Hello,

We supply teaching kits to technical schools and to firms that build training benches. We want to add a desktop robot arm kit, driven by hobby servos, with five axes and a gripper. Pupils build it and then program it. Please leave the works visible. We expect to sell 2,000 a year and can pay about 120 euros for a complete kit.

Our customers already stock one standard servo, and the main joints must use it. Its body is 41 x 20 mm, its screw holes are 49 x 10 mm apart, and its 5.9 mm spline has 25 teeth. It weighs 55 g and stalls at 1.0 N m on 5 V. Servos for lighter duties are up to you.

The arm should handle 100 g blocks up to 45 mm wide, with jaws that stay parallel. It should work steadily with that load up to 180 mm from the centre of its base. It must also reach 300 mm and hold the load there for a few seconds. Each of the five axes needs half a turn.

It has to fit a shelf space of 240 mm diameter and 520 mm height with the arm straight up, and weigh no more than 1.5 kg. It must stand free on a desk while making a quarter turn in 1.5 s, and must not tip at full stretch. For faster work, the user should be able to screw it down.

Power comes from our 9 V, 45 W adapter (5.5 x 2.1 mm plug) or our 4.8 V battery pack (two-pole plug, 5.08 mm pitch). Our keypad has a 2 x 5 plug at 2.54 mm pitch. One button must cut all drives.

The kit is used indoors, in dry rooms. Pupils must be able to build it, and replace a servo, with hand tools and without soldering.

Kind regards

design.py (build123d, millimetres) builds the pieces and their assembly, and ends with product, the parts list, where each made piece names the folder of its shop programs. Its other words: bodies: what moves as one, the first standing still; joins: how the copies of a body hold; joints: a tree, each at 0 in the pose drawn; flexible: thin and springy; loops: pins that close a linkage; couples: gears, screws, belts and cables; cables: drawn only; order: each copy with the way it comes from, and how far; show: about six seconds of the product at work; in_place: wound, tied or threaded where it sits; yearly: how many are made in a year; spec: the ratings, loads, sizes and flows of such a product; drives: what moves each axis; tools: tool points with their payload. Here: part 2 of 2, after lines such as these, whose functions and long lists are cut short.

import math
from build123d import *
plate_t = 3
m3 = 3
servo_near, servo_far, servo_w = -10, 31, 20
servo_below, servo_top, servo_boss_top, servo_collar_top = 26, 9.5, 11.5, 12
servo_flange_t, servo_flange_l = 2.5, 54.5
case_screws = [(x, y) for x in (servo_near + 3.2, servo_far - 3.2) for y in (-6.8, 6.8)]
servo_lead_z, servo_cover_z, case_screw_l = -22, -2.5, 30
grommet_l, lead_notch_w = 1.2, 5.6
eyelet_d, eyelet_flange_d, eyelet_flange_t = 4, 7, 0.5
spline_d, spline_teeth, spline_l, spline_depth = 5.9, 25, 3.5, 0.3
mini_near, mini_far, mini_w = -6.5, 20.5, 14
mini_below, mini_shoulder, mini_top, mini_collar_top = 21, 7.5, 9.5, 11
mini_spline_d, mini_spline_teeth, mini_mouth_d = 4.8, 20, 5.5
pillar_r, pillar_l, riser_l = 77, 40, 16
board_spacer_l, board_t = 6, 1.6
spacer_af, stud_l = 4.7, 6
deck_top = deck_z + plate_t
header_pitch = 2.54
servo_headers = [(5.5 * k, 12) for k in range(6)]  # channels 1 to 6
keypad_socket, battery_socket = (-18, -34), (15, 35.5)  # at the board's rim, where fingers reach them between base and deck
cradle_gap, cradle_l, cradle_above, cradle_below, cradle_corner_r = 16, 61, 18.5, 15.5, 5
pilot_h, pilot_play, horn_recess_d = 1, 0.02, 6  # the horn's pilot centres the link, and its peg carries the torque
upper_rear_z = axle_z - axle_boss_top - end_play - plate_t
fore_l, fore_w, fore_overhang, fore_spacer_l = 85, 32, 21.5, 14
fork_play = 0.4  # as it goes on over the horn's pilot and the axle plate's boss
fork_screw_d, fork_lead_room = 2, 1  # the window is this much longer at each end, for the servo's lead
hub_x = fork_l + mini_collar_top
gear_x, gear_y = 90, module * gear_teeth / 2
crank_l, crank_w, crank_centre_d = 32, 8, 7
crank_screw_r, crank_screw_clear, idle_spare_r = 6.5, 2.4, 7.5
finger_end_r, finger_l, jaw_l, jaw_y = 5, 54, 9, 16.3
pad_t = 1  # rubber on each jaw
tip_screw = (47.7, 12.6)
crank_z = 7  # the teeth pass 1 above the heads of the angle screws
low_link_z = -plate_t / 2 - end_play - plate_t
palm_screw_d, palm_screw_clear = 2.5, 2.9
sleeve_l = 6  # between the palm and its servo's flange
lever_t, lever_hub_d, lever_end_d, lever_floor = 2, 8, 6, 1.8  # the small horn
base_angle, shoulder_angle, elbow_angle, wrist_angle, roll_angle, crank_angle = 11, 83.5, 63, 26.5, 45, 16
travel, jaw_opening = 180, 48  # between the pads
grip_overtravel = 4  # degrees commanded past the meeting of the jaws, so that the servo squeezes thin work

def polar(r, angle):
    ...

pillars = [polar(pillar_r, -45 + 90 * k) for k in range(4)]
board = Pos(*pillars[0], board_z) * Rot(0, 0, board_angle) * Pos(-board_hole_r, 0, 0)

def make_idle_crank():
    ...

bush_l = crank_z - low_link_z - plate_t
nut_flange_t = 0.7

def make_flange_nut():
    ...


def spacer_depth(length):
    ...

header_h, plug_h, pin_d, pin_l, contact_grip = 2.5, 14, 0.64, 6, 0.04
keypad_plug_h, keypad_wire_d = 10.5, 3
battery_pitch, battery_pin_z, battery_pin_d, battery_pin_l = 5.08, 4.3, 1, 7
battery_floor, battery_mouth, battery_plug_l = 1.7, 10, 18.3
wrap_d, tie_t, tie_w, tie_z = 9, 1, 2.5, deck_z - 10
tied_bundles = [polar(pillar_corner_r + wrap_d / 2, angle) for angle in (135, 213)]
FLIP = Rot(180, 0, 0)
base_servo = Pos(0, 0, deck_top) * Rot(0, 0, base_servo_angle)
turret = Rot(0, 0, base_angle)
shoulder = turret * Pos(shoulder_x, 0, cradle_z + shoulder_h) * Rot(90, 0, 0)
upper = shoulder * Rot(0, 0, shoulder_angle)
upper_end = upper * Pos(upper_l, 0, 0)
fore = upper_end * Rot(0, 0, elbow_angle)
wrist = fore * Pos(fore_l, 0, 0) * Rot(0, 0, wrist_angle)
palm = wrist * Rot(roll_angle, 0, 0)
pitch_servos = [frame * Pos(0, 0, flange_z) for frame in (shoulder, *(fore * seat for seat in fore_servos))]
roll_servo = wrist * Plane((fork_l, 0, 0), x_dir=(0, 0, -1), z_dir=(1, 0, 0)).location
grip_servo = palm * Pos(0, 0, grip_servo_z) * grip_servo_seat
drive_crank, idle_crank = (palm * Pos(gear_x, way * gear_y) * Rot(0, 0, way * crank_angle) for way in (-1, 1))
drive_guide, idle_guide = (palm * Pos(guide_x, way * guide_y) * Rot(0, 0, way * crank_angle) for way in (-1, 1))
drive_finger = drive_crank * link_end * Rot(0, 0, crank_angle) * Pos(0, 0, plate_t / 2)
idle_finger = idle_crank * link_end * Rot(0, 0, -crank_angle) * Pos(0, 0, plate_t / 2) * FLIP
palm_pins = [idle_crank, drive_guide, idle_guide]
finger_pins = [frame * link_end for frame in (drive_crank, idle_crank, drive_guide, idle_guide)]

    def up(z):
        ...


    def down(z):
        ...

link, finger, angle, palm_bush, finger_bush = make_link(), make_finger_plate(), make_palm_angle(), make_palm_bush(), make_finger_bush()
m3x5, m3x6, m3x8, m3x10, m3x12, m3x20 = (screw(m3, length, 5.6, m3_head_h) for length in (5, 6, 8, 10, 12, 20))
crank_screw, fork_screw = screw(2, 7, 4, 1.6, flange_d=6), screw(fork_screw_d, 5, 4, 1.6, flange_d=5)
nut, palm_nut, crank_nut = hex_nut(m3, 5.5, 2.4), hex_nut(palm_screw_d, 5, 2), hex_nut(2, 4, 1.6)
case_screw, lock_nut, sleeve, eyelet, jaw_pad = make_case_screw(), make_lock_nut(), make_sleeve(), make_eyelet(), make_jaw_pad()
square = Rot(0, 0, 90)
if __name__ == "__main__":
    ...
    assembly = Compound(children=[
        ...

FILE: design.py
        *[drive_crank * Pos(x, 0, crank_z + plate_t) * crank_screw for x in (-crank_screw_r, crank_screw_r)],  # Crank screw
        *[drive_crank * Pos(x, 0) * down(crank_z - lever_t) * square * crank_nut for x in (-crank_screw_r, crank_screw_r)],  # Crank nut
        idle_crank * up(crank_z) * make_idle_crank(),  # Idle crank-1
        *[place * up(low_link_z) * link for place in palm_pins],  # Link
        *[place * up(crank_z) * link for place in palm_pins[1:]],  # Link
        *[place * up(z) * finger for place in (drive_finger, idle_finger) for z in (-plate_t, 0)],  # Finger plate
        *[place * Pos(finger_l - jaw_l / 2, jaw_y, 0) * jaw_pad for place in (drive_finger, idle_finger)],  # Jaw pad
        *[place * Pos(*tip_screw, 0) * side * up(plate_t) * m3x10 for place, side in ((drive_finger, Rot()), (idle_finger, FLIP))],  # Tip screw
        *[place * Pos(*tip_screw, 0) * side * down(-plate_t) * nut for place, side in ((drive_finger, Rot()), (idle_finger, FLIP))],  # Tip nut
        *[place * up(crank_z - bush_l) * palm_bush for place in palm_pins],  # Palm bush
        *[place * up(crank_z - bush_l) * finger_bush for place in finger_pins],  # Finger bush
        *[place * up(crank_z + plate_t) * m3x20 for place in palm_pins + finger_pins],  # Pivot screw
        *[place * down(low_link_z) * lock_nut for place in palm_pins + finger_pins[1:]],  # Pivot nut
        finger_pins[0] * down(crank_z - bush_l) * make_flange_nut(),  # Flange nut-1
    ])


def point(frame, x=0.0, y=0.0, z=0.0):
    return [round(v, 3) for v in (frame * Pos(x, y, z)).position]


def way_of(frame, x=0.0, y=0.0, z=0.0):
    return [round(v, 6) for v in (frame * Pos(x, y, z)).position - frame.position]


def copies(name, *numbers):
    return [f"{name}-{n}" for n in numbers]


def made(folder, material, finish):
    return {"folder": folder, "material": material, "finish": finish}


def thread(male, d, pitch, start, end, x=0, y=0):
    return {"male": male, "d": d, "pitch": pitch, "from": [x, y, start], "to": [x, y, end]}


def bought_spacer(length, stud):
    threads = [thread(False, m3, 0.5, length, length - spacer_depth(length) if stud else 0)] + [thread(True, m3, 0.5, 0, -stud_l)] * stud
    return {"bought": f"hexagon spacer M3x{length} {'male' if stud else 'female'}-female", "material": "brass", "finish": "brass", "threads": threads}


def bought_flange_screw(d, length, finish):
    return {"bought": f"flanged pan head screw M{d}x{length}", "material": "steel", "finish": finish, "threads": [thread(True, d, {2: 0.4, 3: 0.5}[d], 0, -length)]}


def bought_connector(name, material, finish, grams):
    return {"bought": name, "material": material, "finish": finish, "grams": grams}


def step(names, frame, x, y, z, travel=20):
    return {"put": names, "from": way_of(frame, x, y, z), "travel": travel}


SHEET, ANODISED, ACETAL, BLACK = "aluminium 5052-H32", "aluminium", "acetal (POM)", "black plastic"
SERVO = "MG945 metal-gear hobby servo 4.8-6 V, 1.0 N m, 1.5 A at stall"
MINI_SERVO = "mini metal-gear hobby servo 4.8-6 V, 0.28 N m, 0.7 A at stall"
SOCKETS = [*copies("Servo header", *range(1, 7)), "Keypad socket-1", "Battery socket-1", "Adapter jack-1", "Stop button-1"]  # the first eight take the plugs
PLUGS = [*copies("Servo plug", *range(1, 7)), "Keypad plug-1", "Battery plug-1"]
WORLD = Location()


def group(name, first, *steps):
    return {"group": name, "steps": [{"put": [first]}, *steps]}


def axle_steps(n):
    return [
        step([f"Axle plate-{n}"], shoulder, 0, 0, -1),
        step(copies("Case screw", *range(4 * n - 3, 4 * n + 1)), shoulder, 0, 0, -1, 35),
        step([f"Horn-{n}"], shoulder, 0, 0, 1),
        step([f"Horn centre screw-{n}"], shoulder, 0, 0, 1),
    ]


def link_group(name, link, bushes, screws):
    """An upper link or crank with its bushes, screwed up on a gauge with two holes a crank's length apart. The screws then guide the lower link."""
    return group(name, link, step(copies("Pivot screw", *screws), palm, 0, 0, 1, 25), step(bushes, palm, 0, 0, -1, 25))


def finger_group(name, upper_plate, lower_plate, n):
    """Screwed up on the same kind of gauge, through both pivot holes."""
    return group(name, upper_plate, step([f"Tip screw-{n}"], palm, 0, 0, 1), step([lower_plate], palm, 0, 0, -1), step([f"Tip nut-{n}"], palm, 0, 0, -1),
                 step([f"Jaw pad-{n}"], palm, 0, 3 - 2 * n, 0))


def closing_steps(link, *nuts):
    return [step([link], palm, 0, 0, -1, 30), step(copies("Pivot nut", *nuts), palm, 0, 0, -1)]


def crank_at(gap):
    """The cranks' angle from the pose at which the jaws stand so far apart."""
    return math.degrees(math.asin((gap / 2 + pad_t + jaw_y - gear_y) / crank_l)) - crank_angle


def hinge(name, on, moves, frame, axis, limits=None):
    return {"name": name, "type": "hinge", "on": on, "moves": moves, "at": point(frame), "axis": way_of(frame, *axis), **({"range": limits} if limits else {})}


def about(centre):
    return [centre - travel / 2, centre + travel / 2]


grip_range = [round(crank_at(0) - grip_overtravel), round(crank_at(jaw_opening), 1)]
servo_rating = {"rated": 0.65, "peak": 1.0, "speed": 260, "brake": False}
mini_rating = {"rated": 0.18, "peak": 0.28, "speed": 400, "brake": False}

# Rails: 9 V, 5 A at the jack J1 (7 to 12 V), through F1 (5 A) and Q6, which blocks swapped poles, to the step-down converter U2: 5.3 V, 8 A. All six servos stalled take 7.4 A, or 4.7 A at the jack.
# A 4.8 V battery on J2 feeds the same rail through F2 (8 A) and Q3 and Q4, back to back, which block both ways while a plug is in the jack or the power switch SW1 is off.
# The controller U1 (2.7 to 5.5 V, 30 mA) has its own 5 V from the regulator U4, fed from jack or battery through diodes, F3 (0.2 A) and SW1; C13 holds it up through a sag. F4 (0.1 A) guards the headers and the keypad's lead.
# Q1 raises the servo rail over 7 ms. The stop button SW2 resets U1, which opens Q1 and cuts all drives; there are no brakes, and the arm then sags.
# Each servo holds its motor, driver and potentiometer, and has one three-core lead (brown ground, red supply, yellow pulse; 3 A) with a resettable fuse (holds 1.5 A, trips at 3) and a shunt that U1 reads:
# gripper J11, roll J12, wrist J13, elbow J14, shoulder J15, base J16. All but the base's have an extension, which is one lead with them here
# The harness is tied under the deck. It slants down through the upper arm's window, clear of the forearm's tail, and its loops give the slack for every joint; the wrist's and the elbow's own leads each have a bow.
FRAMES = {"base": WORLD, "turret": turret, "upper arm": upper, "forearm": fore, "wrist": wrist, "palm": palm}
CORES = ("#5a3320 plastic", "#c8281e plastic", "#f0a818 plastic")
core_d, wrap_pitch, seam_d = 1.5, 13, 0.7


def along(body, *points, frame=None):
    return [(body, Vector(point(frame or FRAMES[body], *p))) for p in points]


def headings(stations):
    runs = [(b - a).normalized() for (_, a), (_, b) in zip(stations, stations[1:])]
    return [(a + b).normalized() for a, b in zip([runs[0], *runs], [*runs, runs[-1]])]


def beside(stations, across, up, side=Vector(0, 0, 1)):
    """The stations of a core that lies so far off the middle of a bundle, without twist."""
    shifted = []
    for (body, spot), head in zip(stations, headings(stations)):
        side = (side - head * side.dot(head)).normalized()
        shifted.append((body, spot + side * across + head.cross(side) * up))
    return shifted


def cable(d, finish, stations):
    return {"d": d, "finish": finish, "through": [[body, [round(v, 2) for v in spot], [round(v, 3) for v in head]] for (body, spot), head in zip(stations, headings(stations))]}


def in_tie(n, *rises):
    return along("base", *[(*tied_bundles[n], z) for z in rises], frame=Pos(*pillars[0], tie_z))


def spiral(stations):
    """The open seam of the spiral wrap, along each stretch of a bundle that stays with one body; the wrap itself is a plain sleeve."""
    seams, turn, side = [], 0.0, Vector(0, 0, 1)
    heads, last = headings(stations), None
    for (body, a), (other, b), u, v in zip(stations, stations[1:], heads, heads[1:]):
        if body != other:
            last = None
            continue
        if body != last:
            seams.append([])
        last, chord = body, (b - a).length
        curve = Bezier(a, a + u * (chord / 3), b - v * (chord / 3), b)
        count = round(6 * curve.length / wrap_pitch)
        for k in range(count):
            head = curve % (k / count)
            side = (side - head * side.dot(head)).normalized()
            seams[-1].append((body, curve @ (k / count) + side.rotate(Axis((0, 0, 0), head), turn) * (wrap_d / 2)))
            turn -= 360 * curve.length / wrap_pitch / count
    return [cable(seam_d, "white plastic", seam) for seam in seams]


harness = [
    *along("palm", (94, 21, -19), (91, 30, -5), (86, 30, 10), (77, 23, 22)),
    *along("wrist", (59, -7, 34), (44, -8, 36), (32, 2, 38), (26, 25, 40)),
    *along("upper arm", (51, 77, 46), (40, 55, 48), (49, 31, 48), (60, 9, 48), (70, -3, 42), (67, 0, 27), (60.5, 3, 17), (55, 9, 6), (51, 11, -5), (48, 6, -14)),
    *along("turret", (10, 35, -17), (27, 23, -17), (44, -2, -17), frame=shoulder),
    *along("base", (61, 19, 100), (80, 10, 96), (95, -6, 104), (86, -19, 112), (66, -26, 118), (50, -34, 119), (44, -42, 108), (46.3, -46.3, 88)),
    *in_tie(0, 3, 0, -4),
]


def servo_lead(channel, body, servo, exit_at, run, joins_at):
    """Three cores from a servo's case, along its own run and then in the harness, to its plug."""
    cores = []
    for k, finish in enumerate(CORES):
        y = (k - 1) * core_d
        start = along(body, (exit_at[0], y, exit_at[1]), (exit_at[0] - 4, y, exit_at[1]), frame=servo)
        free = beside([start[-1], *run, harness[joins_at or -1]], 0, y)[1:-1]
        bundled = beside(harness, y, (channel - 3) * core_d)[joins_at:] if joins_at is not None else []
        x, middle = servo_headers[channel - 1]
        end = along("base", *[(x, middle + (k - 1) * header_pitch, board_t + header_h + z) for z in (plug_h + 7, plug_h + 2, plug_h, pin_l)], frame=board)
        cores.append(cable(core_d, finish, start + free + bundled + end))
    return cores


def battery_wire(finish, way):
    x, z = battery_socket[0] + way * battery_pitch / 2, board_t + battery_pin_z
    plug_end = battery_socket[1] + battery_floor + battery_plug_l
    run = [(x, battery_socket[1] + battery_floor + battery_pin_l, z), (x, plug_end - 3, z), (x, plug_end + 1, z), (x, plug_end + 8, z + 9), (x + 2, plug_end + 2, z + 24),
           (x + 4, 32, z + 36), (22 + way, 6, 45), (26 + way, -7, 46), (34, way - 8, 47)]
    return cable(1.8, finish, along("base", *run, frame=board) + beside(outlet, 1, way, Vector(0, -1, 0)))


mini_exit, servo_exit = (mini_near, 3 - mini_below), (servo_near - grommet_l, servo_lead_z)
outlet = in_tie(1, 2, -3) + along("base", (50, -62, 64), (58, -70, 56), (68, -81, 50), (76, -92, 40), (85, -99, 25), (91, -105, 12), (94, -116, 5), (96, -135, wrap_d / 2))
keypad_lead = along("base", *[(*keypad_socket, board_t + header_h + z) for z in (pin_l, keypad_plug_h, keypad_plug_h + 4)], (-12, -28, 31), (4, -18, 39), (22, -12, 44), (34, -9, 45.5), frame=board)
cables = [
    cable(wrap_d, "clear", harness),
    cable(wrap_d, "clear", outlet),
    *spiral(harness[:-4]),
    *spiral(outlet[2:-1]),
    *servo_lead(1, "palm", grip_servo, mini_exit, along("palm", (92, 9, -26)), 0),
    *servo_lead(2, "wrist", roll_servo, mini_exit, along("wrist", (33, 0, 20), (35, -2, 27), (34, -2, 33)), 6),
    *servo_lead(3, "forearm", pitch_servos[2], servo_exit, along("wrist", (21, -6, -19), (24.5, 3, -20), (28, 14, -17), (34, 19, -6), (37, 15, 6), (36, 6, 16), (35, 2, 27), (33, 4, 34)), 7),
    *servo_lead(4, "forearm", pitch_servos[1], servo_exit, along("upper arm", (61, -2, -18), (53, -12, -19), (49, -18, -10), (50, -12, -1), (52, -1, -3)), 17),
    *servo_lead(5, "turret", pitch_servos[0], servo_exit, along("turret", (-19, 6, -17), (-12, 13, -17), (10, 13, -17), (30, 13.5, -17), frame=shoulder), 20),
    *servo_lead(6, "base", base_servo, servo_exit, along("base", (22, -18, 69), (34, -2, 70), (50, -4, 72), (56, -18, 72), (53, -29, 69)), None),
    cable(keypad_wire_d, "black rubber", keypad_lead + beside(outlet, -1.8, 0, Vector(0, -1, 0))),
    battery_wire(CORES[1], -1),
    battery_wire("black plastic", 1),
]

turret_steps = [
    step(["Servo-1", "Servo output-1"], WORLD, 0, 0, 1, 40),
    step(copies("Servo screw", 1, 2, 3, 4), WORLD, 0, 0, 1),
    step(copies("Servo nut", 1, 2, 3, 4), WORLD, 0, 0, -1, 35),
    step(["Turntable-1"], WORLD, 0, 0, 1),
    step(["Centre screw-1"], WORLD, 0, 0, 1),
    step(["Cradle-1"], WORLD, 0, 0, 1),
    step(copies("Foot screw", 1, 2), WORLD, 0, 0, 1, 45),
    group("shoulder servo", "Cradle plate-1",
          step(["Servo-2", "Servo output-2"], shoulder, 0, 0, -1, 30),
          step([*copies("Servo screw", 5, 6, 7, 8), *copies("Spacer screw", 1, 2)], shoulder, 0, 0, 1),
          step([*copies("Servo nut", 5, 6, 7, 8), *copies("Cradle spacer", 1, 2)], shoulder, 0, 0, -1, 35)),
    step(["@shoulder servo"], shoulder, 0, 0, 1, 50),
    step(copies("Spacer screw", 3, 4), shoulder, 0, 0, -1, 25),
    *axle_steps(1),
]

forearm_steps = [
    step(["Servo-3", "Servo output-3"], shoulder, 0, 0, -1, 30),
    step(["Servo-4", "Servo output-4"], shoulder, 0, 0, -1, 30),
    step(copies("Servo eyelet", 1, 2, 3, 4), shoulder, 0, 0, -1, 35),
    step([*copies("Servo screw", 9, 10, 11, 12), *copies("Long servo screw", 1, 2, 3, 4)], shoulder, 0, 0, 1),
    step([*copies("Servo nut", 9, 10, 11, 12), *copies("Forearm spacer", 1, 2, 3, 4)], shoulder, 0, 0, -1, 35),
    step(["Forearm rear plate-1"], shoulder, 0, 0, -1, 25),
    step(copies("Spacer screw", 5, 6, 7, 8), shoulder, 0, 0, -1, 25),
    *axle_steps(2),
    *axle_steps(3),
]

# The hand is built out from the fork, and turned over as each step asks: a link group lies on its screw heads while finger, lower link and nuts go on.
hand_steps = [
    # The servo's lead end passes the web with the case held toward the window's far end.
    {"put": ["Mini servo-1", "Mini servo output-1"], "path": [way_of(wrist, 8), way_of(wrist, z=0.2 - fork_lead_room), way_of(wrist, 22)]},
    step(copies("Fork screw", 1, 2), wrist, 1, 0, 0),
    step(["Roll hub-1"], palm, 1, 0, 0),
    step(["Hub centre screw-1"], palm, 1, 0, 0),
    step(["Hub screw-1"], palm, 0, 0, 1),
    group("palm", "Palm-1",
          step(["Palm angle-1"], palm, 0, 0, 1),
          step(copies("Angle screw", 1, 2), palm, 0, 0, 1),
          step(["Palm angle-2"], palm, 0, 0, -1),
          step(copies("Angle nut", 1, 2), palm, 0, 0, -1)),
    step(["@palm"], palm, 1, 0, 0),
    step(copies("Flange screw", 1, 2), palm, 1, 0, 0, 50),
    step(copies("Palm screw", 1, 2), palm, 0, 0, 1, 25),
    step(copies("Servo sleeve", 1, 2), palm, 0, 0, -1),
    step(["Mini servo-2", "Mini servo output-2"], palm, 0, 0, -1, 25),
    step(copies("Palm nut", 1, 2), palm, 0, 0, -1, 30),
    link_group("drive guide", "Link-4", ["Palm bush-2", "Finger bush-3"], (2, 6)),
    step(["@drive guide"], palm, 0, 0, 1, 25),
    finger_group("drive finger", "Finger plate-2", "Finger plate-1", 1),
    step(["@drive finger"], palm, 0, 0, -1),
    *closing_steps("Link-2", 2, 5),
    link_group("idle guide", "Link-5", ["Palm bush-3", "Finger bush-4"], (3, 7)),
    step(["@idle guide"], palm, 0, 0, 1, 25),
    finger_group("idle finger", "Finger plate-3", "Finger plate-4", 2),
    step(["@idle finger"], palm, 0, 0, -1),
    *closing_steps("Link-3", 3, 6),
    group("drive crank", "Drive crank-1",
          step([*copies("Crank screw", 1, 2), "Pivot screw-4"], palm, 0, 0, 1, 25),
          step(["Small horn-1", "Finger bush-1"], palm, 0, 0, -1, 25),
          step(copies("Crank nut", 1, 2), palm, 0, 0, -1)),
    step(["@drive crank"], palm, 0, 0, 1, 25),
    step(["Small horn screw-1"], palm, 0, 0, 1),
    step(["Flange nut-1"], palm, 0, 0, -1),
    link_group("idle crank", "Idle crank-1", ["Palm bush-1", "Finger bush-2"], (1, 5)),
    step(["@idle crank"], palm, 0, 0, 1, 25),
    *closing_steps("Link-1", 1, 4),
]

arm_steps = [
    step(["Upper arm plate-1"], shoulder, 0, 0, 1),
    step(copies("Horn screw", 1, 2), shoulder, 0, 0, 1),
    group("forearm", "Forearm front plate-1", *forearm_steps),
    step(["@forearm"], shoulder, 0, 0, -1, 40),
    step(copies("Horn screw", 3, 4), shoulder, 0, 0, 1),
    step(["Upper arm plate-2"], shoulder, 0, 0, -1),
    step(copies("Idler bush", 1, 2), shoulder, 0, 0, -1),
    step(copies("Axle screw", 1, 2), shoulder, 0, 0, -1),
    group("hand", "Wrist fork-1", *hand_steps),
    # The fork passes over the horn's pilot and peg, and then moves sideways on to them.
    {"put": ["@hand"], "path": [way_of(wrist, z=pilot_h + fork_play / 2), way_of(wrist, 50)]},
    step(copies("Horn screw", 5, 6), shoulder, 0, 0, 1),
    step(["Wrist bush-1"], shoulder, 0, 0, -1),
    step(["Axle screw-3"], shoulder, 0, 0, -1),
]

product = {
    "name": "Six-servo desktop robot arm",
    "yearly": 2000,
    "pieces": {
        "Base": made("base", "aluminium A380", "black paint"),
        "Deck": made("deck", SHEET, ANODISED),
        "Controller board": made("controller_board", "FR4", "#1d7a2c plastic"),
        "Turntable": made("turntable", "aluminium 6061-T6", ANODISED),
        "Cradle": made("cradle", SHEET, ANODISED),
        "Cradle plate": made("cradle_plate", SHEET, ANODISED),
        "Horn": made("horn", ACETAL, BLACK),
        "Axle plate": made("axle_plate", "aluminium A380", "aluminium"),
        "Idler bush": made("idler_bush", "brass C360", "nickel"),
        "Wrist bush": made("wrist_bush", "brass C360", "nickel"),
        "Upper arm plate": made("upper_arm_plate", SHEET, ANODISED),
        "Forearm front plate": made("forearm_front_plate", SHEET, ANODISED),
        "Forearm rear plate": made("forearm_rear_plate", SHEET, ANODISED),
        "Wrist fork": made("wrist_fork", SHEET, ANODISED),
        "Roll hub": made("roll_hub", "aluminium 6061-T6", ANODISED),
        "Palm angle": made("palm_angle", SHEET, ANODISED),
        "Palm": made("palm", SHEET, ANODISED),
        "Drive crank": made("drive_crank", SHEET, ANODISED),
        "Idle crank": made("idle_crank", SHEET, ANODISED),
        "Link": made("link", SHEET, ANODISED),
        "Finger plate": made("finger_plate", SHEET, ANODISED),
        "Palm bush": made("palm_bush", "brass C360", "nickel"),
        "Finger bush": made("finger_bush", "brass C360", "nickel"),
        "Servo": {"bought": SERVO, "material": "PA6", "finish": BLACK, "grams": 52, "threads": [thread(False, 2, 0.4, servo_cover_z, case_screw_l - servo_below, *p) for p in case_screws]},
        "Servo output": {"bought": SERVO, "material": "brass", "finish": "brass", "grams": 3, "threads": [thread(False, m3, 0.5, servo_collar_top + spline_l, servo_collar_top + spline_l - 7)]},
        "Mini servo": {"bought": MINI_SERVO, "material": "PA6", "finish": BLACK, "grams": 18.5},
        "Mini servo output": {"bought": MINI_SERVO, "material": "brass", "finish": "brass", "grams": 1.5, "threads": [thread(False, 2, 0.4, mini_collar_top + spline_l, mini_collar_top + spline_l - 7)]},
        "Small horn": {"bought": f"two-arm servo horn, {mini_spline_teeth} teeth, holes {2 * crank_screw_r:.0f} apart", "material": ACETAL, "finish": "white plastic"},  # packed with the gripper's servo
        "Servo eyelet": {"bought": f"flanged eyelet 3.2 x {eyelet_d} x {servo_flange_t}", "material": "brass", "finish": "brass"},
        "Servo header": bought_connector("keyed pin header 1x3, 2.54 pitch, 3 A, brass pins", "brass", BLACK, 0.3),
        "Servo plug": bought_connector("servo plug 3-pin, 2.54 pitch, 3 A", "PA6", BLACK, 0.5),
        "Keypad socket": bought_connector("shrouded pin header 2x5, 2.54 pitch, 1 A, brass pins", "brass", BLACK, 1.5),
        "Keypad plug": bought_connector("keyed IDC plug 2x5, 2.54 pitch, 1 A", "PA6", BLACK, 1.5),
        "Battery socket": bought_connector("terminal header 2-pole, 5.08 pitch, 12 A, brass pins", "brass", "#2e8d4a plastic", 1),
        "Battery plug": bought_connector("keyed terminal plug 2-pole, 5.08 pitch, 12 A", "PA6", "#2e8d4a plastic", 3.5),
        "Adapter jack": bought_connector("DC jack for 5.5 x 2.1 plug, 5 A", "PA6", BLACK, 2),
        "Stop button": bought_connector("push-button switch 12 x 12 with red cap", "PA6", "#c8281e plastic", 1),
        "Jaw pad": {"bought": f"self-adhesive rubber pad {jaw_l} x {2 * plate_t} x {pad_t}", "material": "rubber (NBR)", "finish": "black rubber", "grams": 0.1},
        "Cable tie": {"bought": "cable tie 2.5 x 100", "material": "PA6", "finish": BLACK, "flexible": True},
        "Pillar": bought_spacer(pillar_l, True),
        "Riser": bought_spacer(riser_l, True),
        "Board spacer": bought_spacer(board_spacer_l, True),
        "Cradle spacer": bought_spacer(cradle_gap, False),
        "Forearm spacer": bought_spacer(fore_spacer_l, False),
        "Servo sleeve": {"bought": f"round spacer M{palm_screw_d}x{sleeve_l} female-female", "material": "brass", "finish": "nickel", "threads": [thread(False, palm_screw_d, 0.45, sleeve_l, 0)]},
        "Centre screw": bought_flange_screw(m3, 6, "blackened steel"),
        "Hub centre screw": bought_flange_screw(2, 7, "zinc steel"),
        "Crank screw": bought_flange_screw(2, 7, "zinc steel"),
        "Fork screw": bought_flange_screw(fork_screw_d, 5, "zinc steel"),
        "Horn centre screw": {"bought": "ISO7045 M3x6", "finish": "blackened steel"},
        "Horn screw": {"bought": "TAPPING 2.9x9.5", "finish": "brass"},
        "Flange nut": {"bought": "flanged nylon-insert lock nut M3", "material": "steel", "finish": "zinc steel", "threads": [thread(False, m3, 0.5, 0, nut_flange_t + 2.4)]},
        "Palm nut": {"bought": "ISO4032 M2.5"},
        "Crank nut": {"bought": "ISO4032 M2"},
        "Case screw": {"bought": f"ISO10642 M2x{case_screw_l}"},
        **{name: {"bought": f"ISO7045 {size}"} for name, size in {
            "Board screw": "M3x6", "Deck screw": "M3x8", "Servo screw": "M3x8", "Long servo screw": "M3x12", "Foot screw": "M3x6", "Spacer screw": "M3x8", "Axle screw": "M3x8", "Hub screw": "M2x3",
            "Flange screw": "M3x5", "Angle screw": "M3x12", "Palm screw": "M2.5x14", "Small horn screw": "M2x6", "Tip screw": "M3x10", "Pivot screw": "M3x20"}.items()},
        **{name: {"bought": "ISO4032 M3"} for name in ("Servo nut", "Tip nut")},
        **{name: {"bought": "ISO10511 M3"} for name in ("Angle nut", "Pivot nut")},
    },
    "bodies": {
        "base": ["Base-1"],
        "turret": ["Turntable-1", "Servo output-1", "Centre screw-1", "Cradle-1", "Cradle plate-1", "Servo-2", "Axle plate-1", "Idler bush-1", "Axle screw-1", *copies("Foot screw", 1, 2), *copies("Cradle spacer", 1, 2),
                   *copies("Spacer screw", 1, 2, 3, 4), *copies("Servo screw", 5, 6, 7, 8), *copies("Servo nut", 5, 6, 7, 8), *copies("Case screw", 1, 2, 3, 4)],
        "upper arm": ["Upper arm plate-1", *copies("Horn", 1, 2), *copies("Servo output", 2, 3), *copies("Horn centre screw", 1, 2), *copies("Horn screw", 1, 2, 3, 4)],
        "upper arm rear": ["Upper arm plate-2"],
        "forearm": ["Forearm front plate-1", "Forearm rear plate-1", *copies("Servo", 3, 4), *copies("Axle plate", 2, 3), "Idler bush-2", "Wrist bush-1", *copies("Axle screw", 2, 3),
                    *(copy for name in ("Forearm spacer", "Servo eyelet", "Long servo screw") for copy in copies(name, 1, 2, 3, 4)),
                    *copies("Spacer screw", 5, 6, 7, 8), *copies("Servo screw", 9, 10, 11, 12), *copies("Servo nut", 9, 10, 11, 12), *copies("Case screw", *range(5, 13))],
        "wrist": ["Wrist fork-1", "Horn-3", "Servo output-4", "Horn centre screw-3", "Mini servo-1", *copies("Horn screw", 5, 6), *copies("Fork screw", 1, 2)],
        "palm": ["Palm-1", "Roll hub-1", "Hub centre screw-1", "Hub screw-1", "Mini servo output-1", "Mini servo-2",
                 *(copy for name in ("Palm angle", "Flange screw", "Angle screw", "Angle nut", "Servo sleeve", "Palm screw", "Palm nut") for copy in copies(name, 1, 2))],
        "drive crank": ["Drive crank-1", "Small horn-1", "Small horn screw-1", "Mini servo output-2", *copies("Crank screw", 1, 2), *copies("Crank nut", 1, 2), "Finger bush-1", "Pivot screw-4", "Flange nut-1"],
        "idle crank": ["Idle crank-1", "Link-1", "Palm bush-1", "Finger bush-2", *copies("Pivot screw", 1, 5), *copies("Pivot nut", 1, 4)],
        "drive guide": [*copies("Link", 2, 4), "Palm bush-2", "Finger bush-3", *copies("Pivot screw", 2, 6), *copies("Pivot nut", 2, 5)],
        "idle guide": [*copies("Link", 3, 5), "Palm bush-3", "Finger bush-4", *copies("Pivot screw", 3, 7), *copies("Pivot nut", 3, 6)],
        "drive finger": [*copies("Finger plate", 1, 2), "Tip screw-1", "Tip nut-1", "Jaw pad-1"],
        "idle finger": [*copies("Finger plate", 3, 4), "Tip screw-2", "Tip nut-2", "Jaw pad-2"],
    },
    "joins": [["Cable tie-1", "Pillar-1", "tie"], *([f"Jaw pad-{(n + 1) // 2}", f"Finger plate-{n}", "glue"] for n in range(1, 5)), *([socket, "Controller board-1", "solder"] for socket in SOCKETS), *([plug, socket, "press"] for plug, socket in zip(PLUGS, SOCKETS))],
    "joints": [
        hinge("base", "base", "turret", turret * Pos(0, 0, deck_top + servo_top), (0, 0, 1), about(-base_angle)),
        hinge("shoulder", "turret", "upper arm", upper, (0, 0, 1), about(90 - shoulder_angle)),
        # The rear plate has no drive or stop of its own: the elbow's axle carries it along with the front plate.
        hinge("shoulder idler", "turret", "upper arm rear", upper * Pos(0, 0, upper_rear_z + plate_t / 2), (0, 0, 1)),
        hinge("elbow", "upper arm", "forearm", fore, (0, 0, 1), about(-elbow_angle)),
        hinge("wrist", "forearm", "wrist", wrist, (0, 0, 1), about(-wrist_angle)),
        hinge("roll", "wrist", "palm", wrist * Pos(hub_x, 0, 0), (1, 0, 0), about(-roll_angle)),
        hinge("grip", "palm", "drive crank", drive_crank, (0, 0, -1), grip_range),
        hinge("idle crank", "palm", "idle crank", idle_crank, (0, 0, 1)),
        hinge("drive guide", "palm", "drive guide", drive_guide, (0, 0, 1)),
        hinge("idle guide", "palm", "idle guide", idle_guide, (0, 0, 1)),
        hinge("drive finger", "drive crank", "drive finger", finger_pins[0], (0, 0, 1)),
        hinge("idle finger", "idle crank", "idle finger", finger_pins[1], (0, 0, 1)),
    ],
    "loops": [
        {"between": ["upper arm rear", "forearm"], "at": point(upper_end, z=upper_rear_z + plate_t / 2), "axis": way_of(upper, z=1)},
        {"between": ["drive guide", "drive finger"], "at": point(finger_pins[2]), "axis": way_of(palm, z=1)},
        {"between": ["idle guide", "idle finger"], "at": point(finger_pins[3]), "axis": way_of(palm, z=1)},
    ],
    "couples": [{"follows": "idle crank", "drive": "grip", "ratio": 1, "between": ["Idle crank-1", "Drive crank-1"]}],
    "drives": [
        *({"joint": joint, "by": [f"Servo-{n}", f"Servo output-{n}"], **servo_rating} for n, joint in enumerate(("base", "shoulder", "elbow", "wrist"), 1)),
        *({"joint": joint, "by": [f"Mini servo-{n}", f"Mini servo output-{n}"], **mini_rating} for n, joint in enumerate(("roll", "grip"), 1)),
    ],
    "tools": [{"on": "Palm-1", "at": point(palm, gear_x + polar(crank_l, crank_angle)[0] + finger_l - jaw_l / 2), "payload_kg": 0.1}],
    "cables": cables,
    "order": [
        {"put": ["Base-1"]},
        step([*copies("Riser", 1, 2, 3, 4), *copies("Board spacer", 1, 2, 3, 4)], WORLD, 0, 0, 1),
        group("controller", "Controller board-1", step(SOCKETS, WORLD, 0, 0, 1)),
        step(["@controller"], WORLD, 0, 0, 1, 30),
        step([*copies("Board screw", 1, 2, 3, 4), *copies("Pillar", 1, 2, 3, 4)], WORLD, 0, 0, 1),
        group("arm", "Deck-1", *turret_steps, *arm_steps),
        # The arm's leads are drawn through the deck and plugged in from above, before the deck covers the board.
        step(PLUGS[:-1], WORLD, 0, 0, 1),
        step(PLUGS[-1:], board, 0, 1, 0),
        step(["@arm"], WORLD, 0, 0, 1, 50),
        step(copies("Deck screw", 1, 2, 3, 4), WORLD, 0, 0, 1),
        {"put": ["Cable tie-1"], "in_place": "tied"},
    ],
    # Standing free, the base stays put if a quarter turn takes 1.2 s or more; for faster work it is screwed down through its four lugs.
    "show": [{"move": dict(zip(("base", "shoulder", "elbow", "wrist", "roll", "grip"), pose)), "seconds": seconds} for pose, seconds in (
        ((30, 15, 10, 25, 45, 40), 0.9),  # swing over the work and open
        ((30, 43, 2, 33, 45, 40), 0.9),  # reach down
        ((30, 43, 2, 33, 45, 0), 0.5),  # grip
        ((-20, -10, -20, 30, -45, 0), 1.3),  # lift and turn
        ((-70, 43, 2, 33, 45, 0), 1.3),  # set down
        ((-70, 43, 2, 33, 45, 40), 0.5),  # let go
        ((0, 0, 0, 0, 0, 0), 1.2))],
    "spec": {"grams": 1250, "volts": 9, "watts": 45},
}
